Subject: folding lidar survey aircraft for our own crews

We map quarries, power lines and building sites from the air with our own crews. We need a folding quadcopter that carries a lidar mapping pod, with a camera in the same pod. We expect to take 1,000 a year. This is a premium product: accuracy and days in service matter more to us than the purchase price. We also pay for every repair, so our workshops must be able to replace damaged parts with ordinary hand tools.

With the pod on, it should fly for 0.6 h per charge at an average of 850 W, which is what our charging vans are planned around. Their chargers serve batteries of 52.8 V when full. Ready to fly with the pod, we would like 7.35 kg. No flight may start above 9 kg. Crews will sometimes swap the pod for other instruments of up to 2.7 kg, in the field and without tools.

One person sets it up, also without tools. Folded, with the pod on and the propellers off, it must fit a case of 500 x 500 mm inside, 550 mm high. It lands on rubble and kerbs, so a 3 g landing at full weight must do no damage. It has to keep working through a rain shower.

The scans must not be blurred by the aircraft's own vibration. The aircraft needs centimetre satellite positioning and must know its heading while standing still. It must sense obstacles on all sides, above and below. The laser must be eye-safe, class 1. We read the data out through USB-C.

A battery fault in the air must not bring the aircraft down; it must still land under control.

# The design

## What the targets ask for

Flying 0.6 h at 850 W takes 510 Wh. At 9 kg the weight is 88 N. I size each rotor for 47 N, 188 N in all or 2.1 times the weight, to cope with gusts. A 3 g landing puts 3 x 88 / 2 = 132 N on each of two legs. A 2.7 kg instrument pulls on its mount with 79 N in the same landing.

## Large rotors, hung under the arms

I allow a tenth of growth over the wished mass, so 8.1 kg. Four 533 mm propellers then need an ideal 480 W. At an assumed overall efficiency of 0.6, plus 45 W for electronics, that is about 840 W. Propellers of 457 mm would fold smaller but need about 980 W, so they lose. The rotors stand 895 mm apart on the diagonal, and front and rear tips pass about 54 mm apart.

The motors hang below the arms, which leaves the tops of the arms for antennas with a clear sky. Two satellite antennas on the rear arms, about 670 mm apart, give the heading at rest. Radio antennas stand in the front towers.

At an estimated 2,700 rpm, hover takes 0.60 N·m per motor, or 0.67 at 9 kg. Full thrust takes about 1.4. The bought frameless 6009 motor gives 0.7 continuously and 1.5 at peak, enough without a reducer if all four share the weight evenly, but by under a tenth on an estimate, so torque and heat must be measured. At 130 rpm/V the peak takes 20 A, and the drive limits at 25. Two 688 bearings carry the shaft. Lift presses its shoulder against the lower one.

## Arms that fold with their leads inside

Arms that unplug would need power, signal and antenna contacts in each joint, all exposed to rain. Hinged arms keep the leads whole. Folded at one height, front and rear arms would collide: they reach 313 and 285 mm from hinges only 232 mm apart. The rear hinge pins are therefore skewed by 24°, which lifts the ends of the folded rear arms about 110 mm. The rear arms fold first.

Full thrust bends a front joint with 47 x 0.313 = 14.7 N·m. A threaded collar would need many turns to clear the hinge. I choose a sleeve that turns 90° and slides 16 mm. Its two pins climb 12° ramps and draw it onto a 5° taper, which removes the play and leaves 1.4 mm for wear. The hinge turns on a 4 mm steel pin in a bronze bush, which the knuckle's lug supports over 13.5 mm. If the pin took the whole moment, the pressure at the lug's edge would be 6 x 14,700 / (4 x 13.5²) = 121 MPa, under half the 300 MPa or so at which hard-drawn bronze yields. The carbon tube, 25 x 1 mm, sees 12.5 N·m where it leaves the knuckle, or 29 MPa. Disc springs and friction washers hold a folded arm.

## Two batteries behind one knob

One large pack would be simpler, but its failure ends the flight. Two packs of 12 cells and 5,935 mAh slide in from the rear on either side of the centre line. Each feeds the power board through its own fuse and ideal diode, so either can carry a hover, about 18 A at a nominal 46 V, alone. A guide rib off the middle admits a pack one way up only. One knob across both locks them, and a sensor beside its spindle holds the drives off while it is open.

## A pod that hangs free of the shake

A pod bolted to the belly would take the rotors' vibration directly. Instead, a bracket under the nose holds four silicone dampers, tilted 35°, and a cradle hangs from them. A pin through each damper catches the cradle if the rubber tears. The pod's own antenna mast is bolted to the coupling, on the damped side, so it moves with the scanner.

For quick changes I prefer a bayonet to screws. Three pins climb 10° ramps against a 60 N wave washer. This keeps a 2.7 kg instrument seated up to a straight pull of 2.3 g. Beyond that it drops 0.3 mm onto a shoulder. A sprung catch stops the ring from turning until its button is pressed.

The pod's units give off about 19 W in a sealed box. An aluminium housing of some 0.07 m² sheds that with a rise near 27 K at 10 W/m²K. The scanner is a bought class 1 unit. The lens ring stands 70 mm above the ground.

## Legs, body and rain

The leg tubes splay 25°. At the socket's mouth the landing load has a lever of 96 mm, so 12.7 N·m and 29 MPa in the tube. Each lower screw of a leg socket pulls with about 290 N.

The centre frame is a ribbed box whose arm stubs blend into its walls. The belly cover is screwed all round and closes it against twist. Twelve cameras in six pairs and six infrared rangers look in every direction. A fan draws air through louvred side vents and over the vision computer's heat sink. The top vents lie over a tray that drains at the nose. The belly has drain holes, the pod has O-rings, and the boards are coated.

## Making a thousand a year

That volume pays for moulds. Loaded mouldings are PA6-GF30 with walls of about 2.5 mm, covers are PC-ABS at 2 mm, and both need draft and rounded inside corners. The centre frame parts at the arms' level, and its arm bores are drilled afterwards for fit. Hinges and coupling are turned and milled from 6061. The pod housing and heat sinks are sawn from extrusions. Arm, leg, skid and mast tubes are bought carbon. The blades are moulded in PA6-GF30, gated at the root so that the fibres run along them.

## Leads, assembly and repair

Each arm carries a power and signal loom and an antenna coax, with a loop in the frame that pays out as the arm folds. The covers' leads are long enough to plug with the cover held 40 mm off.

Hinge roots and arms go into the centre frame first. The flight controller, upper frame, power board, nose, batteries and lock follow, then the top and belly covers, the legs, the mount, the pod and the propellers. The power board comes out downward once the nose bracket and the belly cover are off, and its leads unplug. A leg comes off with one clamp screw.

## Check against the brief

- **Mass, 7.35 kg:** missed. The pieces add up to an estimated 8.07 kg, a tenth over. I see no cheap way to shed 0.72 kg: can you accept 8.07 kg?
- **Payload, 2.7 kg within 9 kg:** missed. Without the 1.31 kg pod the aircraft weighs about 6.76 kg, which leaves 2.24 kg. For 2.7 kg each pack must lose at least (6.76 + 2.7 - 9) / 2 = 0.23 kg, and more for whatever the new hubs and root clamps add, which shortens those flights. Damping with heavy instruments is to be tested. If the aircraft balances midway with its pod, 1.39 kg more ahead and 0.46 kg less behind shift that by some 26 mm. The front motors must then give about 0.73 N·m, past their continuous 0.7: they need more torque or cooling.
- **0.6 h at 850 W:** to be tested. The packs hold 2 x 12 x 3.85 V x 5.935 Ah = 548 Wh, so the flight uses 93% and leaves little reserve. Cells aged by over 7% fall short, so packs must be replaced by then or grow heavier.
- **52.8 V when full:** met, with 12 cells at 4.4 V.
- **Folded size:** met, about 414 x 441 x 475 mm within 500 x 500 x 550.
- **3 g landing:** to be tested. If one leg lands first, it takes all 264 N: 58 MPa in the tube, where carbon bears several hundred, but 580 N on each lower screw. The inserts' pull-out must be worked out, and the moulded sockets and tees need drop tests.
- **Rubble and kerbs:** not shown. Anything over 70 mm high between the skids strikes the lens ring. How high do you need? The case allows legs 75 mm taller.
- **Rain, vibration, positioning:** to be tested. The mount's natural frequencies must first be worked out against the rotors' 45 Hz.
- **Obstacle sensing:** all six directions are covered; range is to be tested.
- **Class 1 laser, USB-C:** met.
- **One battery failing:** the circuit allows it; to be tested in flight. After 0.6 h the other pack holds 19 Wh, some 80 s of hover. Coming down from 120 m at 2 m/s takes 60 s, which leaves little to spare. The flight controller's software must therefore order the landing as soon as a pack fails, or when either is down to 27 Wh, a tenth of its charge. One pack then carries the hover for 27 x 3,600 / 850 = 114 s, or 99 s at 9 kg, which takes about 980 W. The order comes after (548 - 54) / 850 = 0.58 h, and the 68 s left of the 0.6 h are enough to land, if the aircraft is over its landing place by then. Whether a pack this low still gives the 20 A or so that it needs alone is to be tested. If not, the limit must rise, which shortens flights.
- **Set-up without tools:** missed. Arms and batteries lock by hand, but the propellers come off for the case, and each is held by two hub screws that need a key. A hub that locks by hand must replace them. Lift presses it against the motor, so its hold is to be tested under hard braking, which twists it backwards, as well as at full thrust.
- **Payload change without tools:** to be tested. The bayonet needs none, but the mast's screwed antenna plug must hold when it is only finger-tight.
- **Repair with hand tools:** missed. A new motor needs three leads soldered, hinge roots and cameras are bonded in, and the welded packs are replaced whole. The motor leads need plugs, the cameras clips, and the roots a screwed clamp whose play is to be tested.
- **Days in service:** not shown; hinge wear and blade fatigue need endurance tests.
- **Price:** not costed.

The moulded frame is also a compromise on stiffness: I estimate that the motors rise 2.6 mm at full thrust, still to be measured.

The model that follows doesn't show these changes yet. Lighter packs and better front motors for the heaviest instruments, propeller hubs and repairs hold up its release.

design.py (build123d, millimetres) builds the pieces and their assembly, and ends with product, the parts list, where each made piece names the folder of its shop programs. Part 1 of 5:

FILE: design.py
"""Folding survey quadcopter, 895 mm across its rotors, with a lidar mapping pod on a damped nose mount."""
import math
from functools import cache

from build123d import *


UP, DOWN, AFT, FORE, LEFT, RIGHT = Vector(0, 0, 1), Vector(0, 0, -1), Vector(0, 1, 0), Vector(0, -1, 0), Vector(1, 0, 0), Vector(-1, 0, 0)
SIDES = (-1, 1)
DRAFT = 0.5
SHELL = 2  # wall of covers
WALL = 2.5  # wall of loaded mouldings
INSIDE_R = WALL / 2  # where two of them meet
PILOT, CLEAR, BOSS_D, HEAD_ROOM = 2.3, 3.2, 6.5, 6.2  # for 2.9 thread-forming screws
SMALL_PILOT, SMALL_CLEAR, SMALL_BOSS_D = 1.75, 2.4, 5  # for 2.2 thread-forming screws
M3_CLEAR, M3_SINK, INSERT_D, FINE_CLEAR, FINE_HEAD_ROOM = 3.4, 6.8, 4, 2.7, 5  # the last two for M2.5
BOARD_T = 1.6

# Centre frame
ARM_Z, FRAME_LOW, DECK_Z = 270, 250, 289
FRAME_PLAN = [(35, -122.5), (66, -85), (66, 104), (44, 140)]  # the left half, nose to tail
CORNER_R = 6
STUB_W, STUB_START, STUB_END, STUB_BORE, STUB_BORE_END = 34, 45, 93, 25, 50  # stations run along an arm from the centre line
STUB_POCKETS, STUB_SKIN, STUB_PAD = {-1: ((50, 70), (73, 81), (84, 89)), 1: ((50, 89),)}, 3.5, (9, 2.3)  # cored from below between ribs
STUB_BLENDS = {  # by the end of the body: station, then how far a stub reaches toward the end wall, toward the side wall, and down
    -1: [(52, 31.4, 27, 22), (60, 26.8, 26, 21), (64, 24.5, 21.6, 19.8), (68, 22.2, 18.8, 18.7), (73, 19.5, 17.3, 17.7), (79, 17.6, 17, 17.2), (86, 17, 17, 17)],
    1: [(52, 30, 27, 22), (62, 31, 26, 21.5), (67, 33, 20.6, 21), (72, 32.4, 18, 20.4), (79, 27.6, 17, 19), (86, 22.4, 17, 17.8), (91, 18.6, 17, 17)]}
CROSS_RIB_Y, CROSS_RIB_T, CROSS_RIB_ARCH = (-83, 88), 3, (52, 264)  # tie each pair of stubs across the tray; the looms pass under the arch
BELLY_POSTS = [(s * x, y) for x, y in ((24, -117.5), (61, -45), (61, 38), (61, 76), (20, 135)) for s in SIDES]  # in the walls, so that the belly cover closes the box against twist
FOOT_POSTS = [(s * 48, -66) for s in SIDES]
POST_D, POST_WELL, POST_GRIP, POST_SPIGOT = 8, 4.2, 13, (5.4, 1.5)
LOCATING_POSTS, SPIGOT_SEAT_D = BELLY_POSTS[4:6], 5.7  # two spigots locate the belly cover: one in a slot, one in a round seat
BELLY_CLEAR, SLOT_PLAY = 3.6, 0.6  # ISO 273 coarse; the nose's holes, farthest from the spigots, are slots
LEG_PAD_X, LEG_PAD = 67.8, (56, 34)
LEG_SCREWS = [(y, z) for y in (-22, 22) for z in (260, 280)]
LEG_RIBS, LEG_RIB, LEG_GUSSET_X = (-17, -5, 5, 17), (2.2, 9.5), 44  # carry the landing load from pad to pad
BRACKET_SCREW_X, BRACKET_SCREW_Z, BRACKET_SEAT_Y, BRACKET_BOSS_D = 15.5, 275, -126, 8
NOSE_SCREW_X, NOSE_SCREW_Z, NOSE_LUG_Y, NOSE_LUG = 41, 323, -106, (8, 6.4)
DECK_WAY_Y, DECK_WAY, COAMING, LOCK_WAY_Y, LOCK_WAY_D = -55, (54, 20), (1.5, 3), 122.8, 5.2  # cable ways, both clear of the power board

# Nose shell
NOSE_PLAN = [(34, -126), (65.4, -87), (66.2, -40)]
NOSE_LEAN, NOSE_BACK, ROOF_Z, APRON_X = (-1.7, 4.5), -60, 405, 33
EYE_Z, EYE_X, EYE_Y, EYE_BOSS_D = 385, 50.5, -114, 16.5
PILOT_CAMERA_X, PILOT_CAMERA_D, PILOT_BOSS_D, RANGER_X, NOSE_SEAT_Y = -9, 22, 30, 20, -124.5
NOSE_SCREW_Y, NOSE_SCREW_SINK, NOSE_BOSS_D = -121, 2.5, 8.6
CHEEK_SCREW_Y, CHEEK_SCREW_Z, CHEEK_SEAT_X, CHEEK_LUG_X = -75, 386, 65.5, (55.3, 61.8)

# Upper frame: tray, battery bay and divider
TRAY_PLAN = [(32.3, -121.5), (64, -82.5), (64, 108), (43, 138)]
TRAY_Z = 379
TRAY_FLOOR = TRAY_Z + WALL
SHELF_PLAN = [(46, -97), (CHEEK_LUG_X[1], -79.5), (CHEEK_LUG_X[1], -59)]
BAY_X, BAY_WALL, BULKHEAD_Y, DIVIDER_END = 47, 3, 0, 112
BAY_FACE_X, BAY_RELIEF_Y = BAY_X - 2.2, (BULKHEAD_Y - 0.6, -104)  # the walls' inner faces open by a millimetre over this length
BAY_SCREWS, BAY_LEDGE = [(s * 42, y) for y in (-46, -12) for s in SIDES], (9, 6.5)
BAY_PEGS, BAY_PEG = [(s * 42, -29) for s in SIDES], (4, 3)  # line the upper rails up with the deck's
BAY_VENTS, BAY_VENT, BAY_VENT_Z = (-38, -32, -26, -20), (3, 50), 334
SIDE_EYE_Z, SIDE_EYE_X, SIDE_EYES, SIDE_RANGER_Y = 395, 64.4, (-44, 78), 17
TAIL_EYE_X, TAIL_EYE_Y, TAIL_RANGER_Y = 50, 137, 138.4
COVER_SCREWS = [(s * x, y) for x, y in ((44, -82), (54, -12), (50, 102)) for s in SIDES]
TRAY_WAY_X, TRAY_WAY_Y, TRAY_WAY = 36, -45, (18, 12)  # cable ways

# Top and belly covers
COVER_TOP, COVER_BROW = 413.5, 410.5
BROW_PLAN = [(29, -100), (58, -66), (58, 107), (40, 133)]
CROWN_PLAN = [(24, -72), (46, -46), (46, 104), (33, 123)]
INTAKE_X, INTAKE_Y, INTAKE = 16, -110, (26, 6)
VENT_ROWS, VENT_PITCH, VENT = ((-86, 7), (-62, 7), (-44, 7), (-26, 7)), 7.5, (3, 11)
PORT_X, PORT_Y, PORT = 38, -36, (11, 24)
TOP_EYES, TOP_RANGER_Y, TOP_LAMPS, POWER_BUTTON_Y, TOP_SEAT_Z = (42, 72), 112, (12, 44), 86, COVER_TOP + 0.5
TOP_GROOVES, TOP_GROOVE, TOP_HOLES, TOP_HOLE = ((-70, 0), (24, 64)), (0.8, 0.3), [(s * 29, y) for y in (-62, 45) for s in SIDES], (3, 1.2)
TOP_PADS, TOP_PAD = (24, 116), (20, 8)
BELLY_Z, BELLY_BEVEL = 243, 8
BELLY_DRAINS, DRAIN_D = [(0, -111), (0, 128), *((s * 54, 0) for s in SIDES)], 2.5
EAR_T, EAR_END, EAR_SEAT_Z = 1.5, 91.5, ARM_Z - 19.2  # the belly cover reaches out under the stubs
BELLY_EYES, BELLY_RANGER_Y, BELLY_LAMPS = (40, 50), 50, (83, 15)
PAYLOAD_PORT_AT, PAYLOAD_PORT, PAYLOAD_PORT_Z, PAYLOAD_PLUG = (10, -96), (18, 12, 7), BELLY_Z - 3.5, (16, 9, 5)  # the mount unplugs here

# Sensors and lamps, as sold
EYE_D, EYE_BEZEL, EYE_LONG, BARREL_FLAT = 10, 13, 13, 0.7  # a flat on each camera's barrel sets its roll
RANGER, RANGER_BEZEL, RANGER_LONG, RANGER_PITCH = (21, 9), (24, 12), 8, 12
LAMP_D, BUTTON_D, BUTTON_LONG = 12, 8, 10

# Boards and cooling
POWER_BOARD, POWER_BOARD_AT, POWER_HOLES = (84, 124), (0, 23, 273.5), (76, 114)
LOOM_PAD_X, LOOM_PAD_Y, LOOM_PLUG = 34, (8, -10), (23, 2.7)  # the looms' plugs lie flat: their length and height
PACK_SOCKET_X, PACK_PIN_Y, XT60_PITCH, XT60_REACH, XT60_Z, XT60_HOLE = 11, 26.6, 7.2, (16.4, 32), 4.2, 2.7  # each pack's leads end in an XT60 plug: the socket's mouth and the plug's tail, from the pins
LINK_X, LINK_PEG, LINK_PEG_D, LINK_PLUG = 27, 5.3, 3, (11, 4)  # Micro-Fit sockets lie flat at a board's edge: the peg's way from it, the plug's length and height
FLIGHT_PLUG, UPLINK_PLUG, WAKE_PLUG, DRIVER_NOTCH_D = (-29, 44), (29, 44), (24, 35), 9
BELLY_PLUGS = {"camera": (38, -41), "ranger": (0, -35), "beacon": (0, -50), "work light": (0, -26), "lock sensor": (10, -50)}
HEAVY_HOLE, LIGHT_HOLE, BLADE_HOLE = 4.4, 2.15, 1.8  # for wires of 6 and 1.5 mm2, and for a plug's blades
FLIGHT_BOARD, FLIGHT_BOARD_AT, FLIGHT_HOLES, FLIGHT_SOCKET_Y, CONTROL_SOCKET_X, DRIVER_HOLE_D = (72, 40), (0, -89, 295), (64, 32), 15, 17, 7
GROMMET_D, GROMMET_NECK, GROMMET_FLANGE = 7, 4, 1.5  # the flight board floats on gel
VISION_BOARD, VISION_BOARD_AT, VISION_HOLES = (66, 140), (0, 35, 386), (58, 130)
SIDE_PLUG_Y = {  # these lie flat at the board's sides, and are plugged from outside the air scoop
    "nose camera": -21.5, "front camera": -12, "nose sensor": -3, "fan": 7.5, "uplink": 7.5, "ranger": 18, "control": 39, "top camera": 49.5, "supply": 61.3, "rear camera": 73.5}
REAR_PLUGS = {"camera": (20, 101), "tail ranger": (-8, 101), "top ranger": (8, 101), "beacon": (0, 71), "work light": (0, 79), "button": (0, 90)}
COAX_X, COAX_Y, FLAT_PLUG_Z = (-14.5, -4, 6, 16.5), 62.5, 1.5  # aft of the air scoop, open from above
MODULE, MODULE_Y, SINK_SCREW_Y = (44, 50, 6), -7, 20
SINK_W, SINK_LONG, SINK_H, SINK_BASE, FIN_T, FINS = 52, 56, 11, 2.5, 1.2, (4, 9.4, 14.8, 20.2, 25.4)
SINK_GASKET_T, SINK_REBATE = 1.5, 1  # foam under the sink's rim seals the scoop's floor round the module
RADIO, RADIO_X, RADIO_Y = (18, 22, 3), (-9, 11), 47.5
FAN_Y, FAN_S, FAN_T, FAN_P, FAN_BORE, FAN_HUB, FAN_BLADES = -74, 40, 10, 32, 37.4, 21, 7
FAN_SCREWS = [(s * FAN_P / 2, FAN_Y + s * FAN_P / 2) for s in SIDES]
DUCT_WALL, SCOOP_X, SCOOP_Y = 1.5, 28, (-95.5, 35)  # the fan draws from the bay's vents; the scoop leads its air aft through the fins
RAIN_X, RAIN_Y, RAIN_Z, RAIN_FLOOR, RAIN_KNEE_Y = 31, (-116.5, SCOOP_Y[1]), (402.3, ROOF_Z), 1.2, -28  # the air comes forward again over a tray, which drains the vents' rain at the nose
SPOUT_W, AIR_SLOT, DRIP_LIP, FAN_LIP = 10, (48, 25), 2.5, (1, 2.5)  # nose up, the rain drips through the air slot into the scoop's sump
SUMP_X, SUMP_Y, SUMP_DEEP = 26, (22, 34.5), 3
DOWNPIPES, DOWNPIPE_D, DOWNPIPE_SPIGOT, DOWNPIPE_BORE = [(s * 21.5, 28.5) for s in SIDES], 7, 6, 4.5  # they lead it past the vision board and out under the tray
LOUVRE, LOUVRE_WAY, LOUVRE_PITCH, LOUVRE_WAYS = (26, 53, 6), (23, 3.4), 5, 10  # its blades fall outward at 45 degrees behind the bay's vents

# Batteries and their lock
PACK_X, PACK_REACH, PACK, PACK_BEVEL = 38.2, 44.7, (67, 86), 5
PACK_Z = DECK_Z + PACK_REACH
PACK_FRONT, PACK_SEAM, PACK_BACK, PACK_WALL, PACK_TONGUE = 3.2, 17, 138.6, 1.6, 1.5
PACK_PANEL, PACK_BAND = (20, 44, 0.6), (22.5, 72, 0.3)  # a panel in a band on the outer flank: length, height, and how proud
PACK_RIB, PACK_RIB_X, RAIL_W, RAIL_PLAY, RAIL_H = 2, -8, 2, 0.25, (1.5, 2)  # off the middle, so that a pack goes in one way up only
RAIL_MOUTH, RAIL_FLARE, SILL_Y, SILL_X, PACK_STOP = (118, 128), 2.5, (100, 104), (5, 60), (20, 45, 7)
LOCK_RECESS_R, LOCK_RECESS = 24.5, 0.5
CELLS, CELL_STACK, HOLDER_T, GATE_ROOM = 12, (56, 75, 116), 1.5, 0.6  # the holder's gated edge stands back from the case
CELL_FRONT = PACK_BACK - WALL - CELL_STACK[2]
PLUG_X, PLUG, SOCKET_SCREW_Z, SOCKET_SEAT_Y = 20, (9, 24), 17, -4
GASKET, GASKET_HOLE, GASKET_CORNERS, GASKET_T = (21, 38), (11, 26), (1, 4), 3  # seals the connector and keeps the pack against its lock
PACK_BOARD, PACK_BOARD_Y, PACK_HOLES, CELL_PADS, TAP_WAY_Z = (54, 70), 12, (44, 60), ((20, 7), (20, -7)), 36
PLUG_BLADES, BLADE_ENGAGED, TAP_PLUG_Z = range(10, -11, -4), 6, 29
PLUS_Z = sum(PLUG_BLADES[:2]) / 2  # the two plus blades lie on top in the left pack, and below in the right one, which is turned over
POST_W, POST_Y, POST_EDGE, POST_HOLE_D, POST_HOLE_Z, POST_PIT = 8, (126, 138), 0.8, 4.1, 22, (-38, 3)
SPINDLE_D, SPINDLE_Y, STOP_PIN_D, STOP_PIN_REACH, STOP_POCKET = 5, (125, 144.5), 2, 5.5, 3
SPINDLE_PLAY, SPINDLE_FLAT, FLAT_START, SPINDLE_THREAD = 0.1, 2, 139.5, 6.5  # two flats key the knob
KNOB, KNOB_Y, KNOB_SCREW_Y, LOCK_ANGLE = (46, 8.6), (PACK_BACK - LOCK_RECESS, 149), 147, 45
DETENT_R, DETENT_D, DETENT_LONG, DETENT_GAP, DIMPLE_D, OPEN_DIMPLE_D = 17.5, 3.5, 9, 0.12, 2.4, 2.1  # two balls drop into the packs when shut and into the post when open, 0.2 N m

# Arms: (side, end, sweep, station of the motor, skew of the hinge)
ARM_CROSS_Y, PIN_STATION, CANT = 72, 106, 4
ARMS = [(-1, -1, 30, 419, 0), (1, -1, 30, 419, 0), (-1, 1, 35, 391, 24), (1, 1, 35, 391, 24)]
TUBE_D, TUBE_WALL = 25, 1

# Arm hinge: x runs outward from the pin, y toward the folding side
PIN_Y, PIN_D, BARREL_R, BARREL_H, FORK = 16, 4, 5, 28, 16.6
FORK_FLOOR, FORK_BACK = 10.7, -9.5
SPIGOT_D, SPIGOT_END, SPIGOT_BORE, HINGE_BORE = 24.9, -51, 18, 16
COLLAR_D, COLLAR_START, COLLAR_END = 36, STUB_END - PIN_STATION, 6
ROOT_SCREW_X = {0: (-29, -39), 24: (-21,)}  # by the skew of the hinge
CONE_D, CONE_ANGLE, TONGUE_END, KNUCKLE_START, KNUCKLE_END, TUBE_START = 35.4, 5, 21, 6.2, 46, 23  # the sleeve wedges on this taper
BUSH_D, BUSH_LONG = 5, 16
DISC_SPRING, SPRING_FREE, SPRING_FITTED, THRUST_WASHER = (5.2, 10, 0.5), 0.75, 0.55, (5.3, 10, 1)  # 340 N on either side of the lug hold a folded arm with 0.8 N m
LUG_W = FORK - 2 * (SPRING_FITTED + THRUST_WASHER[2])
HEEL_R, FOLD = 7, 120  # the heel meets the fork's floor when the arm is folded
LINER_BORE, LINER_LONG = 13.5, 17  # keep the cables off the edges of the hinge
SLEEVE_PIN_X, SLEEVE_PIN_D, SLEEVE_PIN_TIP, LOCKED_ANGLE = 14, 3, 14.6, 30  # two pins lie opposite: one runs in the knuckle, the other in the root's tongue
PIN_SHANK_D, PIN_SHANK_R, PIN_HEAD, PIN_PAD = 7, (17.45, 21.25), (9, 0.8), (12, 8)  # each is knurled, and melted into a pad of the sleeve up to its head
RAMP_ANGLE, TRACK_FLOOR, LANE_W, LANE_FLOOR = 12, 10, 3.5, 14.3  # each pin climbs a ramp that draws the sleeve tight
SLEEVE_TURN, SLEEVE_SLIDE, TAKE_UP = 90, 16, 1.4  # a loose or worn sleeve turns on, and is drawn up to so much further
SEAL_X, SEAL_GROOVE = 41.5, (30.2, 2)
SLEEVE_START, SLEEVE_END, SLEEVE_NOSE, SLEEVE_D, SLEEVE_TIP_D = COLLAR_END + TAKE_UP, 51, 43, 38, 31
SLEEVE_RIBS, SLEEVE_RIB, SLEEVE_RIB_D = 12, 5, 41.5

# Motor seat: origin on the arm above the motor, x outward
SEAT_FLOOR, SEAT_X, SEAT_HALF, SEAT_HEEL = -26, (-31, 31), 14.2, (-21, -14)
CLAMP_D, CLAMP_X, CLAMP_GAP, TUBE_END = 31, (-39, 5), 0.8, 2
SEAM_GASKET, SEAM_SQUEEZE = (12.4, 1.7), 0.2  # inner half width and band: it lies in the seam, inside the screws and against the tube
CLAMP_SCREWS, CLAMP_BOSS = [(x, s * 15.6) for x in (-25, -7) for s in SIDES], (-13, 9)
PEG_X, PEG_D = CLAMP_SCREWS[2][0], 4  # sets the motor's cant on the tube
SADDLE_T = 2  # a rib under the tube
SEAM = [(13, 0), (23, -20)]
TOWER = [(-20, 3.6, 31.3, 14.5), (0, 4, 31, 14.2), (15, 4.5, 30.7, 13.6), (22, 6.3, 30.5, 13), (22.3, 6.8, 30.1, 12.5), (27, 8, 30, 12), (87, 11.5, 27, 9)]  # z, inner x, outer x, half width
NECK_TOP, BOSS_DOME, TOWER_SEAM_X, TOWER_SEAM = 22, 2.6, 22.5, (0.8, 0.4)
CLAMP_BLEND, CLAMP_BLEND_HALF = [(15.4, -2), (15.8, 0.5), (16.7, 2.8), (18, 4.4), (19, 5.6)], (14, 9)  # the barrel flares into the cap; half its width at the seam and the top
LENS, LENS_Z, LENS_X, LENS_PROUD = (14, 31), -2.5, 31.5, 2.5
DRIVE_X, DRIVE_BOARD, LEAD_WAY_X, LEAD_WAY_D = 19, (21.4, 42.5), 24.6, 7
PHASE_PITCH, PHASE_ROW, DRIVE_FEED_X = 6.2, -11.7, 2.4  # wire holes in the drive board
DRIVE_SINK_X, DRIVE_SINK_Z, DRIVE_SINK_W, DRIVE_SINK_STEM, DRIVE_SCREW_X = (6, 16.8), (-21.6, -5.5), 18, 7, 12  # leads the bridge's heat into the motor's base
DRIVE_Z = SEAT_FLOOR + WALL + DRIVE_BOARD[1] / 2
DRIVE_RELIEF, DRIVE_PAD = (5, 14.5), (5, 1.5)  # a groove (width, floor) clears the phase wires' ends, and a pad lies on the row of FETs either side of it
CAN_D, CAN_LONG, CAN_AT, CAN_LEGS, CAN_ROW, CAN_HOLE = 8, 16, (12.2, 7.4, 0.5), 3.5, 1.55, 0.8  # two capacitors lie over the drive board's parts, staked with silicone
SEAT_SPIGOT = (13.4, 15.9, 1.2)  # centres the motor by its bearing's seat
CUP_X, CUP_D, CUP_TOP_D, CUP_Z, CUP_WALL = 16, 49, 43, (26, 67), 1.8
DISH_SCREWS, COAX_WAY = [(10, s * 7) for s in SIDES], (11, 0)

# Motor, a 6009 outrunner
MOTOR_D, BASE_T, MOTOR_SCREWS = 67, 5, [(sx * 13.3, sy * 7) for sx in SIDES for sy in SIDES]
BASE_POCKET_R, BASE_POCKET_W, BASE_POCKET_DEEP, BASE_POCKET_ARC = 26, 10, 2.5, 35
SHAFT_D, BEARING_D, BEARING_W, BEARING_RACE = 8, 16, 5, 10.6
BEARING_Z, JOURNAL_D = (-33.5, -48), SHAFT_D - 0.02  # the journal slides into the 688 bearings, which no press then loads through their balls
STATOR_D, STATOR_BORE, STATOR_Z, SLOTS, TOOTH_W = 60, 22, (-46, -37), 24, 2.8
RING_BORE, RING_Z, MAGNETS = 64.4, (-48.5, -31.6), 28
BELL_FLOOR, BELL_LOW, BELL_BOSS_D, HUB_Z = -50.5, -53, 26, -58
BELL_WINDOWS, BELL_WINDOW_D, BELL_WINDOW_R = 6, 11, 22  # two of them take the tips of the pivot screws

# Propeller
PROP_D, PIVOT_X, HUB_SCREW_Y, HUB_PLATE_T = 533, 20, 9, 2
HUB_END_R, HUB_WAIST = 9, 13.5
BUSH_OD, BLADE_ROOT_D, BLADE_ROOT_T, BLADE_WASHER_T = 5, 18, 6, 1
FRICTION_CORD, FRICTION_GAP = 1.5, 1.2  # an O-ring, squeezed by a fifth, keeps each blade where it is set
HUB_GAP = BLADE_WASHER_T + BLADE_ROOT_T + FRICTION_GAP
BLADE_LAND, BLADE_NECK = 0.8, 30
BLADE = [  # along the blade from its pivot; leading edge y, z; trailing edge y, z; thickness
    (4, 7.5, 0, -7.5, 0, 5.2), (14, 8.5, 0, -8.5, 0, 5.5), (26, 10, 1, -13.5, -3.5, 5.4), (42, 13, 2.5, -23, -11, 4.5), (62, 15, 3.5, -30, -16, 3.7),
    (92, 15, 4, -29, -12.5, 3.2), (130, 13.5, 4.5, -24, -6.5, 2.7), (170, 11, 5, -19, -1.5, 2.2), (205, 9, 5.5, -15.5, 1.5, 1.8),
    (228, 5, 6, -14.5, 3.5, 1.5), (PROP_D / 2 - PIVOT_X, -9, 6, -17, 5, 1.1)]
HUB_POSE = (180, 0, 180, 0)
BLADE_POSE = ((0, -83), (0, 83), (-71, 40), (40, -52))

# Legs: stations run up a leg from its skid
SKID_X, SKID_Z, SKID_D, SKID_LONG, SPLAY = 194, 13, 18, 312, 25
SKID_CAP_D, SKID_CAP_LONG, SKID_CAP_BORE = 26, 22, 17.5
LEG_START, LEG_END = 14, 268
TEE_D, TEE_LONG, TEE_SOCKET_D, TEE_TOP = 23, 50, 30, 42
SOCKET_D, SKIRT_D, SKIRT, SOCKET_TOP, SOCKET_FLANGE, SLIT = 31.5, 29, (227, 249), 289, 4.5, 2
LEG_PIN_D, LEG_PIN_LONG, LEG_PIN_AT, SOCKET_SLIT = 3, 28, 246, 3.3  # a cross pin runs in the socket's slit and keeps the skid fore and aft
SOCKET_BACK = 1.6  # the wall between the socket's bore and the frame's pad
LEG_COLLAR_D, LEG_COLLAR_EAR, LEG_COLLAR_SCREW_X = 35, (24, 11), 20.3

# Damped mount
MOUNT_Y, DAMPER_X, DAMPER_Z, DAMPER_DY, DAMPER_TILT = -135, 63, 204, 50, 35
DAMPER_D, DAMPER_H, DAMPER_NECK, DAMPER_LIP, DAMPER_BORE = 17, 13.5, 9, (13, 2), 5.8
DROP_PIN_D, DROP_PIN_PROUD, DROP_HEAD_T, DROP_PLUG_D = 4, 9, 1.5, 6  # runs free through each damper, and catches the mount if the rubber lets go
DROP_TRAVEL, DROP_WASHER, DROP_GROOVE = 4, (4.3, 12, 1), (3.2, 0.65)
PAD_D, PAD_T, PAD_PILOT = 21, 3.5, 6
RELIEF_DEEP, RELIEF_ANGLE = 4, 45  # a cone under each of the bracket's pads keeps the struts' ends off the rubber
STRUT_W, STRUT_H, WEB_W, WEB_DRAFT = 6, 5, 6.3, 4
BROW_BAR, FOOT_D, FOOT_T = (4, 9), 10, 3
CROSS_BARS = (0.65, 0.52)  # how far along the front and the rear struts
CRADLE_Z, CRADLE_T, CRADLE_D, CRADLE_KNEE = 221, 3.5, 46, (32, 30)
COUPLING_D, COUPLING_SPIGOT, COUPLING_GROOVE_D, CONTACT_D = 42, 36, 28, 14
COUPLING_Z = (204, 207, 210.3, 214)  # mating face, groove, flange
COUPLING_SCREWS, COUPLING_KEYS = [(sx * 7.6, sy * 7.6) for sx in SIDES for sy in SIDES], ((-10.5, 3), (10.5, 4))  # x and diameter: the pod mates one way only
CONTACT_TABS, CONTACT_TAB = (-9, 11), (4, 1.5)  # a short and a long tab clock and seat the contacts
RING_PIN_D, RING_PIN_Z, RING_PINS, RING_STOP_D, RING_STOP_R, RING_STOP_LONG = 3, 208.5, (90, 210, 330), 2.5, 15.6, 12
RING_STOP_ANGLE = math.degrees(math.asin((RING_PIN_D + RING_STOP_D) / 2 / RING_STOP_R))
RING_TURN = 120 - 2 * RING_STOP_ANGLE
PLUG_NECK_D, PLUG_FLANGE_Z, PLUG_SINK = 28.8, 201.9, 5.8
WAVE, WAVE_HIGH, SHIM_T, WAVE_SEAT_D, OVERLOAD = (29, 34.6, 0.4), 1.7, 0.2, 35, 0.3  # a wave washer in the ring draws the plug up with 60 N; a jolt meets the ring's shoulder
LEAD_ANGLE, LEAD_LONG, LEAD_AHEAD, LEAD_FLOOR = 10, 8, 16, 14.2  # from its entry each pin climbs a ramp, whose middle lies so many degrees on
LATCH_D, LATCH_Z, LATCH_R, LATCH_TRAVEL, LATCH_ANGLE = 5, 217.5, (15, 23.5), 1.7, RING_PINS[0] + RING_TURN  # the release button lies over an entry
LATCH_SPRING, LATCH_FREE, LATCH_FITTED = (0.4, 4.5, 5), 10, 6  # wire, outside and coils: 2.6 N
CATCH_D, CATCH_LONG, CATCH_R, CATCH_LOW, CATCH_SLOT, CATCH_LEAD = 2.5, 8, 18.3, 210.6, 3, 1.5  # the button's pin drops into a notch of the ring, whichever way that goes on

# Mast
MAST_AT, MAST_D, MAST_TOP = (-86, -68), 10, 475
MAST_BAR_T, MAST_BAR_W, MAST_BAR_HUB, MAST_BAR_KNEE = 4, 16, 34, (-88, -102)  # bolted to the coupling; it passes outside the bracket
MOUNT_GROMMET = (3, 14, 1.5)  # bore, flange and its thickness
FERRULE_D, FERRULE_LONG, FERRULE_SOCKET, FERRULE_THREAD, FERRULE_ANGLE = 15, 18, 8, 5, 250
ANTENNA_D, ANTENNA_LONG = 26, 62

# Pod
POD_W, POD_TOP, POD_LOW, POD_WALL, POD_FRONT_WALL = 77, 198, 79, 2.1, 1.8
POD_FRONT, POD_SEAM, POD_BACK, POD_LID_T = -203, -187, -72, 3
HATCH, HATCH_Z, HATCH_T, HATCH_HOLES, HATCH_WINDOW = (58, 80), 135, 2, (46, 64), (36, 58)
HATCH_DIMPLES, HATCH_DIMPLE_D = [(0, HATCH_Z), (0, HATCH_Z - HATCH_HOLES[1] / 2)], 2.5
POD_COLLAR_D, POD_COLLAR_H, POD_COLLAR_RIM = 68, 3, 2
COLLAR_DRAINS, COLLAR_DRAIN = 4, (6, 1)  # let out the water that runs down the lock ring
POD_BEVELS = (4, 15)  # upper and lower long edges
POD_SCREWS = [(s * 33.5, z) for z in (192.5, 95.5) for s in SIDES]
POD_ROOF_RIB, POD_FLOOR_T, POD_WAY_D, POD_THREAD, POD_POCKET_R = (24, 4.5), 2.5, 11, 8, 3.5
POD_CORD, POD_GROOVE, PLUG_SEAL_D, LENS_SEAL_D, HATCH_SEAL_OFF = 1, (1.5, 0.75), 27, 35, 1.75  # O-rings, squeezed by a quarter, close every joint; screws through the walls are set in sealant
POD_SEAL_LINE = [(23.3, 80.5), (30.5, 86.7), (30.5, 97.5), (37.25, 103), (37.25, 185), (30.5, 190.5), (30.5, 194), (27.75, 196.75)]  # inside the covers' screws
POD_SEAL_R, POD_SEAL_LAND, WINDOW_R = 3, 0.85, 4
POD_VENT_AT, POD_VENT_HOLE, POD_VENT = (18, -182), 2, (7, 0.3)  # a membrane in the floor lets the box breathe
POD_FACETS = [  # three points each, on the left half
    ((0, POD_FRONT, 183), (30, POD_FRONT, 183), (0, -189, POD_TOP)), ((28, POD_FRONT, 183), (POD_W / 2, POD_FRONT, 169), (POD_W / 2, -190, 191)),
    ((POD_W / 2, POD_FRONT, 122), (10, POD_FRONT, 83), (POD_W / 2, -193, 94)), ((0, POD_FRONT, 83), (30, POD_FRONT, 83), (0, -197, POD_LOW))]
POD_POCKET = [(8, 98), (19, 98), (35.8, 122), (35.8, 152), (28, 152), (28, 176), (24, 181)]
POD_SCREW_SEAT, POD_BUTTON_Z, USB_Z, USB, SMA_Z, SMA_D, POD_LAMP = -190, 176, 146, (9, 3.4), 190, 6.5, (31, 184)
POD_BOARD_PLAN, POD_BOARD_HOLES = [(10, 89), (34, 112), (34, 166)], [(0, 93.5), (-31, 160), (31, 160)]
SCANNER, SCANNER_Y, SCANNER_NOSE, SCANNER_WINDOW = (60, 65, 91), -105, (44, 14), 38
SCANNER_GLASS, GLASS_SEAT = (40, 1.1), 1.3
SCANNER_SCREWS, PRISM_D, PRISM_Z = [(sx * 17, sy * 26) for sx in SIDES for sy in SIDES], 34, (92, 106)
CAMERA_Y, CAMERA_WINDOW, LENS_RING_D, LENS_RING_H, LENS_SCREW_R = -161, 32, 50, 9, 20.5
SMA_RECESS_D, POD_LAMP_D, LENS_RING_FLOOR = 10, 3, 3
IMU, IMU_SCREW_X = (30, 36, 14), 19
LOGGER, LOGGER_Z = (30, 32, 12), 121
POD_PLUGS = {"camera": (-21.5, 155), "inertial unit": (-12, 155), "coupling": (1, 155), "scanner": (17.5, 155), "antenna": (-6, 162.3), "button": (7, 162.3), "status lamp": (22, 162.3)}


def mirrored(half):
    """A whole outline from its +x half."""
    return [*half, *((-x, y) for x, y in reversed(half))]


def inset(points, by):
    """A convex anticlockwise outline with every side moved inward."""
    corners = []
    for a, b, c in zip([points[-1], *points], points, [*points[1:], points[0]]):
        m, n = (UP.cross(Vector(q) - Vector(p)).normalized() for p, q in ((a, b), (b, c)))
        corner = Vector(b) + (m + n) * (by / (1 + m.dot(n)))
        corners.append((corner.X, corner.Y))
    return corners


def outline(points, radius=0, plane=Plane.XY):
    """A polygon with rounded corners, as a face on a plane."""
    with BuildSketch(plane) as sketch:
        Polygon(*points, align=None)
        if radius:
            fillet(sketch.vertices(), radius)
    face = sketch.sketch.face()
    return face if face.normal_at().dot(plane.z_dir) > 0 else -face


def level(z):
    return Plane.XY.offset(z)


def facing(at, way, across=None):
    """The plane at a point that faces along way."""
    return Plane(Vector(at), x_dir=across, z_dir=way) if across is not None else Plane(Vector(at), z_dir=way)


def stack(*sections):
    """A solid with straight sides from section to section."""
    return Solid.make_loft([s.outer_wire() for s in sections], ruled=True)


def plan_stack(half, *levels):
    """A solid on a symmetric plan; each level is a height and how far the sides stand in."""
    return stack(*(outline(inset(mirrored(half), by), max(CORNER_R - by, 1.5), level(z)) for z, by in levels))


def rounded(room, way, radius):
    """A hollow whose floor, which lies toward way, meets its walls in a radius."""
    return room.fillet(radius, room.faces().sort_by(Axis((0, 0, 0), way))[-1].edges())


def rod(at, way, d, length, draft=0):
    """A round body of diameter d at its start, which narrows along way by its draft."""
    if not draft:
        return Solid.make_cylinder(d / 2, length, facing(at, way))
    return Solid.make_cone(d / 2, d / 2 - length * math.tan(math.radians(draft)), length, facing(at, way))


def block(xs, ys, zs):
    """A box between two values on each axis."""
    (x0, x1), (y0, y1), (z0, z1) = sorted(xs), sorted(ys), sorted(zs)
    return Solid.make_box(x1 - x0, y1 - y0, z1 - z0, Plane((x0, y0, z0)))


def boss(spots, way, d, length, draft=DRAFT):
    add([rod(at, way, d, length, draft) for at in spots])


def bore(spots, way, d, depth, draft=0):
    add([rod(at, way, d, depth, draft) for at in spots], mode=Mode.SUBTRACT)


def countersink(spots, way, d=M3_SINK):
    bore([Vector(at) - Vector(way) * 0.5 for at in spots], way, d + 1, d / 2 - 0.5, 45)


def rib(plane, width, thickness, height, draft=DRAFT, mode=Mode.ADD):
    with BuildSketch(plane) as foot:
        Rectangle(width, thickness)
    extrude(foot.sketch, height, taper=draft, mode=mode)


def oval(plane, size, height, draft=0, mode=Mode.ADD):
    with BuildSketch(plane) as foot:
        SlotOverall(*size)
    extrude(foot.sketch, height, taper=draft, mode=mode)


def keyed_bore(planes, d, depth, draft=0):
    """Seats for cameras that look along their planes; the flat lies toward x."""
    with BuildSketch() as seat:
        Circle(d / 2)
        with Locations((d / 2 - BARREL_FLAT, 0)):
            Rectangle(d, d, align=(Align.MIN, Align.CENTER), mode=Mode.SUBTRACT)
    for plane in planes:
        extrude(plane * seat.sketch, -depth, taper=draft, mode=Mode.SUBTRACT)


def dimples(spots, way, d):
    """Drill points that take a detent's ball."""
    add([Solid.make_cone(d / 2, 0, d / 2 / slope(59), facing(at, way)) for at in spots], mode=Mode.SUBTRACT)


def turned(profile, axis=Axis.Z, mode=Mode.ADD):
    """Revolves (radius, station) points about the Z or X axis."""
    section = outline(profile, plane=Plane.XZ) if axis == Axis.Z else outline([(s, r) for r, s in profile])
    revolve(section, axis, mode=mode)


def at_height(spots, z):
    return [(x, y, z) for x, y in spots]


def grid(size, centre=(0, 0)):
    """The four corners of a hole pattern."""
    return [(centre[0] + sx * size[0] / 2, centre[1] + sy * size[1] / 2) for sx in SIDES for sy in SIDES]


def polar(radius, angle, z=0):
    return Vector(radius * math.cos(math.radians(angle)), radius * math.sin(math.radians(angle)), z)


def slope(degrees):
    return math.tan(math.radians(degrees))


def arm_plane(arm, station, roll=0):
    """On an arm's axis: x outward, z up, rolled toward the folding side."""
    side, end, sweep = arm[:3]
    way = polar(1, sweep)
    along, folding = Vector(side * way.X, end * way.Y, 0), Vector(side * way.Y, -end * way.X, 0)
    lean = polar(1, roll)
    return Plane(Vector(0, end * ARM_CROSS_Y, ARM_Z) + along * station, along, UP * lean.X + folding * lean.Y)


def hinge_plane(arm):
    """At the pin's station: y toward the folding side, z along the pin."""
    plane = arm_plane(arm, PIN_STATION, -arm[4])
    return Plane(plane.origin, plane.x_dir, plane.z_dir * (-arm[0] * arm[1]))


def leg_point(station):
    """On the left leg's axis."""
    return Vector(SKID_X, 0, SKID_Z) + LEG_WAY * station


def damper_plane(side, end, height=0):
    way = Vector(side * math.sin(math.radians(DAMPER_TILT)), 0, math.cos(math.radians(DAMPER_TILT)))
    return facing(Vector(side * DAMPER_X, MOUNT_Y + end * DAMPER_DY, DAMPER_Z) + way * height, way, AFT)


LEG_WAY = Vector(-math.sin(math.radians(SPLAY)), 0, math.cos(math.radians(SPLAY)))
PILOT_CAMERA = facing((PILOT_CAMERA_X, NOSE_SEAT_Y, EYE_Z), FORE, UP)
EYES = [*(facing((s * EYE_X, EYE_Y, EYE_Z), FORE, UP) for s in SIDES), *(facing((s * SIDE_EYE_X, y, SIDE_EYE_Z), LEFT * s, UP) for s in SIDES for y in SIDE_EYES),
        *(facing((s * TAIL_EYE_X, TAIL_EYE_Y, SIDE_EYE_Z), AFT, UP) for s in SIDES), *(facing((s * TOP_EYES[0], TOP_EYES[1], TOP_SEAT_Z), UP, AFT) for s in SIDES),
        *(facing((s * BELLY_EYES[0], BELLY_EYES[1], BELLY_Z), DOWN, AFT) for s in SIDES)]


# ---------------------------------------------------------------- body

def frame_rooms():
    """The bays between the ribs, rounded in every corner."""
    deep = DECK_Z - WALL - FRAME_LOW + 1
    with BuildSketch(level(FRAME_LOW - 1)) as bays:
        Polygon(*inset(mirrored(FRAME_PLAN), WALL), align=None)
        for ys, thick in ((LEG_RIBS, LEG_RIB[0]), (CROSS_RIB_Y, CROSS_RIB_T)):
            with Locations([(0, y) for y in ys]):
                Rectangle(2 * LEG_PAD_X, thick - 2 * deep * slope(DRAFT), mode=Mode.SUBTRACT)
        fillet(bays.vertices(), INSIDE_R + 0.5)
    return [rounded(Solid.extrude_taper(bay, UP * deep, DRAFT), UP, INSIDE_R) for bay in bays.sketch.faces()]


def stub_plan(arm, stations, half, z):
    """A level rectangle along an arm."""
    return outline([(stations[0], -half), (stations[1], -half), (stations[1], half), (stations[0], half)], plane=arm_plane(arm, 0).offset(z))


def stub_sections(arm):
    """A stub from inside the body to its mouth: each section's plane, its reach to the arm's right and left, and its depth."""
    hand, half = arm[0] * arm[1], STUB_W / 2
    for station, to_end, to_side, down in [*STUB_BLENDS[arm[1]], (STUB_END + 1, half, half, half)]:
        plane = arm_plane(arm, station)
        yield facing(plane.origin, plane.x_dir, plane.y_dir), *(to_side, to_end)[::hand], down


def stub(arm):
    """It blends into the body's walls and rim, so that the arm's moment turns no sharp corner."""
    half, crown, sections = STUB_W / 2, 0.4, []
    for plane, right, left, down in stub_sections(arm):
        with BuildSketch(plane) as section:
            Polygon((left - crown, -down), (left, 0), (left - crown, half), (crown - right, half), (-right, 0), (crown - right, -down), align=None)
            fillet([v for v in section.vertices() if abs(v.Y) > 1], CORNER_R)
        sections.append(section.sketch.face())
    return stack(*sections) & stack(*(stub_plan(arm, (STUB_START, STUB_END - abs(z) * slope(DRAFT + 0.1)), STUB_W + 5, z) for z in (FRAME_LOW - ARM_Z, 0, half + 1)))


def apron_room():
    """The nose's apron lies flush between the front stubs' blends."""
    rows = ((FRAME_LOW - 3, 0.45), (ARM_Z, 0.2), (DECK_Z + 3, 0.45))
    return stack(*(outline(mirrored([(APRON_X + play, -130), (APRON_X + play, FRAME_PLAN[0][1] + WALL)]), plane=level(z)) for z, play in rows))

def stub_pockets(arm):
    """The hollows between a stub's ribs, which follow its skin; a pad under the roof takes the root's screw."""
    roof, low, sections = STUB_W / 2 - WALL, FRAME_LOW - ARM_Z - 1, []
    for plane, right, left, _ in stub_sections(arm):
        flank = [(STUB_SKIN, low), (STUB_SKIN + 0.6, roof - 3), (STUB_SKIN + 3.8, roof + 1)]
        sections.append(outline([*((left - by, z) for by, z in flank), *((by - right, z) for by, z in flank[::-1])], plane=plane))
    with BuildPart() as wall:  # the body's wall, rounded into the stub's roof
        extrude(outline(inset(mirrored(FRAME_PLAN), -0.1), CORNER_R + 0.1, level(FRAME_LOW - 1)), DECK_Z - FRAME_LOW, taper=-DRAFT - 0.1)
        add(block((-80, 80), (-150, 160), (ARM_Z + roof + 0.05, DECK_Z)))
        fillet(wall.faces().filter_by(Plane.XY).sort_by(Axis.Z)[1].inner_wires()[0].edges(), INSIDE_R)
    with BuildPart() as pockets:
        for start, end in STUB_POCKETS[arm[1]]:
            add(rounded(stack(*(stub_plan(arm, (start + by, end - by), STUB_W + 5, z) for by, z in ((0, low + 0.5), (0.35, roof)))), UP, INSIDE_R))
        add(stack(*sections), mode=Mode.INTERSECT)
        extrude(stub_plan(arm, (STUB_START, STUB_END), STUB_PAD[0] / 2, roof), -STUB_PAD[1], mode=Mode.SUBTRACT)
        add(wall.part, mode=Mode.SUBTRACT)
    return pockets.part


def cross_arch(y):
    """The way under a deep rib, which runs from wall to wall behind two stubs."""
    foot, crown = CROSS_RIB_ARCH
    with BuildPart() as arch:
        with BuildSketch(Plane.XZ.offset(-y)), Locations((0, FRAME_LOW - 5)):
            Ellipse(foot, crown - FRAME_LOW + 5)
        extrude(amount=CROSS_RIB_T, both=True)
    return arch.part


def post_wells():
    return [rod(at, DOWN, POST_WELL, DECK_Z - FRAME_LOW - POST_GRIP, DRAFT) for at in at_height(BELLY_POSTS + FOOT_POSTS, DECK_Z)]


def leg_arch():
    """The way under the ribs of the deck, which end in a gusset down to each leg's pad."""
    half = [(FRAME_PLAN[1][0] - WALL - 2, FRAME_LOW - 1), (LEG_GUSSET_X, DECK_Z - WALL - LEG_RIB[1])]
    return Solid.extrude(outline(mirrored(half), plane=Plane.XZ.offset(-LEG_RIBS[0] + LEG_RIB[0])), AFT * (LEG_RIBS[-1] - LEG_RIBS[0] + 2 * LEG_RIB[0]))


def root_screw_heads():
    """The heads of the screws that pin the hinge roots in their stubs."""
    return [arm_plane(arm, PIN_STATION + x).origin + UP * (STUB_W / 2) for arm in ARMS for x in ROOT_SCREW_X[arm[4]]]


def rails(z, height):
    """A flared groove for each pack's rib, a sill that stops a wrong one, and a stop ahead of the pack."""
    groove, (mouth, end), (stop_in, stop_out, stop_high) = PACK_X + PACK_RIB_X, RAIL_MOUTH, PACK_STOP
    for side in SIDES:
        for flank, sill_end in zip(SIDES, SILL_X):
            near, far = (groove + flank * (PACK_RIB / 2 + RAIL_PLAY + by) for by in (0, RAIL_W))
            plan = [(near, PACK_SEAM), (near, mouth), (near + flank * RAIL_FLARE, end), (far + flank * RAIL_FLARE, end), (far, mouth), (far, SILL_Y[1]), (sill_end, SILL_Y[1]), (sill_end, SILL_Y[0]), (far, SILL_Y[0]), (far, PACK_SEAM)]
            extrude(outline([(side * x, y) for x, y in plan], plane=level(z)), height)
        rib(facing((side * (stop_in + stop_out) / 2, PACK_FRONT - 1.2, z), UP * height, LEFT), stop_out - stop_in, 1.8, stop_high)


def centre_frame_moulding():
    ceiling = DECK_Z - WALL
    with BuildPart() as frame:
        add(plan_stack(FRAME_PLAN, (FRAME_LOW, 0.35), (ARM_Z, 0), (DECK_Z, 0.35)))
        add([stub(arm) - apron_room() for arm in ARMS])
        for side in SIDES:
            rib(facing((side * (LEG_PAD_X - 3), 0, ARM_Z), LEFT * side, AFT), *LEG_PAD, 3, 0)
        seats = [(s * BRACKET_SCREW_X, BRACKET_SEAT_Y, BRACKET_SCREW_Z) for s in SIDES]
        boss(seats, AFT, BRACKET_BOSS_D, 5, -1)
        add(frame_rooms(), mode=Mode.SUBTRACT)
        add([leg_arch(), *(cross_arch(y) for y in CROSS_RIB_Y)], mode=Mode.SUBTRACT)
        add([stub_pockets(arm) for arm in ARMS], mode=Mode.SUBTRACT)
        bore(root_screw_heads(), DOWN, M3_CLEAR, 5)
        countersink(root_screw_heads(), DOWN)
        # inserts for the leg sockets and the nose bracket
        for side in SIDES:
            bore([(side * LEG_PAD_X, y, z) for y, z in LEG_SCREWS], RIGHT * side, INSERT_D, 6)
        bore(seats, AFT, INSERT_D, 8)
        # posts for the belly cover, holes for the upper frame and bosses for the boards
        slotted, located = LOCATING_POSTS
        boss(at_height([at for at in BELLY_POSTS + FOOT_POSTS if at != slotted], ceiling), DOWN, POST_D, ceiling - FRAME_LOW)
        oval(facing((*slotted, ceiling), DOWN, LEFT), (POST_D + SLOT_PLAY, POST_D), ceiling - FRAME_LOW, DRAFT)
        bore(at_height(BELLY_POSTS + FOOT_POSTS, FRAME_LOW), UP, PILOT, POST_GRIP + 1)
        bore([(*located, FRAME_LOW)], UP, SPIGOT_SEAT_D, POST_SPIGOT[1] + 0.2)
        oval(facing((*slotted, FRAME_LOW), UP, LEFT), (SPIGOT_SEAT_D + SLOT_PLAY, SPIGOT_SEAT_D), POST_SPIGOT[1] + 0.2, mode=Mode.SUBTRACT)
        add(post_wells(), mode=Mode.SUBTRACT)
        bore(at_height(BAY_SCREWS, DECK_Z), DOWN, CLEAR, WALL)
        boss(at_height(BAY_PEGS, DECK_Z), UP, BAY_PEG[0] - 0.1, BAY_PEG[1])
        power, flight = grid(POWER_HOLES, POWER_BOARD_AT), grid(FLIGHT_HOLES, FLIGHT_BOARD_AT)
        boss(at_height(power, ceiling), DOWN, SMALL_BOSS_D, ceiling - POWER_BOARD_AT[2])
        bore(at_height(power, POWER_BOARD_AT[2]), UP, SMALL_PILOT, 8)
        boss(at_height(flight, DECK_Z), UP, GROMMET_D, FLIGHT_BOARD_AT[2] - GROMMET_FLANGE - DECK_Z)
        bore(at_height(flight, FLIGHT_BOARD_AT[2] - GROMMET_FLANGE), DOWN, SMALL_PILOT, 5.8)
        bore([(0, sum(POST_Y) / 2, DECK_Z)], DOWN, M3_CLEAR, WALL)
        bore([(0, LOCK_WAY_Y, DECK_Z)], DOWN, LOCK_WAY_D, WALL)
        oval(facing((0, DECK_WAY_Y, DECK_Z), UP, LEFT), [size + 2 * COAMING[0] for size in DECK_WAY], COAMING[1], 1)
        oval(facing((0, DECK_WAY_Y, ceiling), UP, LEFT), DECK_WAY, WALL + COAMING[1], -DRAFT, Mode.SUBTRACT)
        # lugs for the nose shell
        for side in SIDES:
            rib(facing((side * NOSE_SCREW_X, NOSE_LUG_Y + NOSE_LUG[1] / 2 - 0.2, DECK_Z), UP, LEFT), NOSE_LUG[0], NOSE_LUG[1] + 0.2, NOSE_SCREW_Z + 5 - DECK_Z)
            gusset = [(NOSE_LUG_Y + 3, DECK_Z), (NOSE_LUG_Y + 16, DECK_Z), (NOSE_LUG_Y + 3, NOSE_SCREW_Z - 6)]
            extrude(outline(gusset, plane=Plane.YZ.offset(side * NOSE_SCREW_X)), 0.8, both=True)
        bore([(s * NOSE_SCREW_X, NOSE_LUG_Y - 1, NOSE_SCREW_Z) for s in SIDES], AFT, PILOT, NOSE_LUG[1] + 2)
        rails(DECK_Z, RAIL_H[0])
    return frame.part


def make_centre_frame():
    with BuildPart() as frame:
        add(centre_frame_moulding())
        mouths = [arm_plane(arm, STUB_END) for arm in ARMS]
        add([Solid.make_cylinder(STUB_BORE / 2, STUB_END - STUB_BORE_END, facing(mouth.origin, -mouth.x_dir, UP)) for mouth in mouths], mode=Mode.SUBTRACT)
    return frame.part


def nose_body(wall, past=0, half=NOSE_PLAN):
    """The nose's outside, or with wall its inside."""
    sections = []
    for z in (FRAME_LOW - past, ROOF_Z + past):
        share = (z - FRAME_LOW) / (ROOF_Z - FRAME_LOW)
        plan = mirrored([(x + NOSE_LEAN[0] * share, y + NOSE_LEAN[1] * share) for x, y in half])
        sections.append(outline(inset(plan, wall), CORNER_R - wall, level(z)))
    return stack(*sections)


def eye_hollows():
    return [rod((s * EYE_X, EYE_Y + SHELL, EYE_Z), AFT, EYE_BOSS_D - 2 * SHELL, 28, -8) for s in SIDES]


def make_nose_shell():
    eyes = [(s * EYE_X, EYE_Y, EYE_Z) for s in SIDES]
    screws = [(s * NOSE_SCREW_X, NOSE_SCREW_Y, NOSE_SCREW_Z) for s in SIDES]
    pilot, ranger = (PILOT_CAMERA_X, NOSE_SEAT_Y, EYE_Z), facing((RANGER_X, NOSE_SEAT_Y, EYE_Z), AFT, UP)
    with BuildPart() as nose:
        add(nose_body(0))
        boss(eyes, AFT, EYE_BOSS_D, 30, -8)
        boss(screws, AFT, NOSE_BOSS_D, 17, -8)
        boss([pilot], AFT, PILOT_BOSS_D, 3.5, -20)
        oval(ranger.offset(3.5).reverse(), (RANGER_BEZEL[0] + 5, RANGER_BEZEL[1] + 5), 3.5, 20)
        for side in SIDES:
            boss([(side * CHEEK_SEAT_X, CHEEK_SCREW_Y, CHEEK_SCREW_Z)], RIGHT * side, 7, 3, -10)
        add([nose_body(SHELL, 1), *eye_hollows()], mode=Mode.SUBTRACT)
        boss(screws, AFT, NOSE_BOSS_D - 0.4, NOSE_LUG_Y - NOSE_SCREW_Y - 0.2, 2)
        add(block((-80, 80), (NOSE_BACK, 0), (FRAME_LOW - 1, ROOF_Z + 1)), mode=Mode.SUBTRACT)
        for side in SIDES:  # the apron hangs between the front stubs
            add(block((side * APRON_X, side * 80), (-130, 0), (FRAME_LOW - 1, DECK_Z + 0.1)), mode=Mode.SUBTRACT)
            bore([(side * CHEEK_SEAT_X, CHEEK_SCREW_Y, CHEEK_SCREW_Z)], RIGHT * side, CLEAR, 5)
        keyed_bore(EYES[:2], EYE_D + 0.1, 4)
        keyed_bore([PILOT_CAMERA], PILOT_CAMERA_D + 0.15, 6, -1)
        add(block((-SPOUT_W / 2 - 0.1, SPOUT_W / 2 + 0.1), (-130, RAIN_Y[0]), (RAIN_Z[0] - 0.3, ROOF_Z)), mode=Mode.SUBTRACT)  # for the rain tray's spout
        oval(ranger, (RANGER[0] + 0.3, RANGER[1] + 0.3), 6, 1, Mode.SUBTRACT)
        bore(screws, AFT, HEAD_ROOM, NOSE_SCREW_SINK)
        bore(screws, AFT, CLEAR, 16)
        bore([(s * BRACKET_SCREW_X, BRACKET_SEAT_Y - 1, BRACKET_SCREW_Z) for s in SIDES], AFT, BRACKET_BOSS_D + 0.6, 5)
    return nose.part


@cache
def tray_room():
    return rounded(plan_stack(TRAY_PLAN, (TRAY_FLOOR, WALL + 0.1), (ROOF_Z + 1, WALL - 0.3)), DOWN, INSIDE_R)


def bay_relief(side):
    """The room above a ledge, which opens toward the nose."""
    x0, x1, z0, z1 = PLUG_X - 3.5, BAY_FACE_X, DECK_Z + BAY_LEDGE[1], TRAY_Z
    ends = [(BAY_RELIEF_Y[0], 0), (BAY_RELIEF_Y[1], 1)]
    room = stack(*(outline([(side * x, z) for x, z in ((x0 - by, z0 - by), (x1 + by, z0 - by), (x1 + by, z1 + by), (x0 - by, z1 + by))], plane=Plane.XZ.offset(-y)) for y, by in ends))
    return room.fillet(INSIDE_R, [edge for edge in room.edges() if edge.center().Y > BAY_RELIEF_Y[1] + 1 and abs(edge.center().X) > PLUG_X])


def bay_walls():
    """Two wings, two walls, the bulkhead and the divider, rounded into each other and into the tray."""
    drop, front, half = TRAY_Z - DECK_Z, NOSE_BACK + 0.2, BAY_WALL / 2
    plan = [(BAY_X - half, BULKHEAD_Y - half), (BAY_X - half, front - 5), (80, front - 5), (80, front + BAY_WALL), (BAY_X + half, front + BAY_WALL),
            (BAY_X + half, BULKHEAD_Y + half), (half, BULKHEAD_Y + half), (half, DIVIDER_END)]
    with BuildPart() as bay:
        extrude(outline(mirrored(plan), plane=level(TRAY_Z)), -drop, taper=DRAFT)
        add(block((-90, 90), (front - 15, DIVIDER_END + 10), (TRAY_Z, TRAY_Z + 1)))
        feet = bay.edges().filter_by_position(Axis.Z, TRAY_Z, TRAY_Z).filter_by(lambda edge: front < edge.center().Y < DIVIDER_END + 1 and abs(edge.center().X) < 70)
        corners = [bay.edges().sort_by_distance((s * x, y, PACK_Z))[0] for x, y in (plan[0], plan[4], plan[6]) for s in SIDES]
        fillet([*feet, *corners], INSIDE_R)
        rib(facing((0, (front + DIVIDER_END + 5) / 2, TRAY_Z), DOWN, LEFT), 2 * (TRAY_PLAN[1][0] - 0.4), DIVIDER_END + 5 - front, drop, mode=Mode.INTERSECT)
    return bay.part
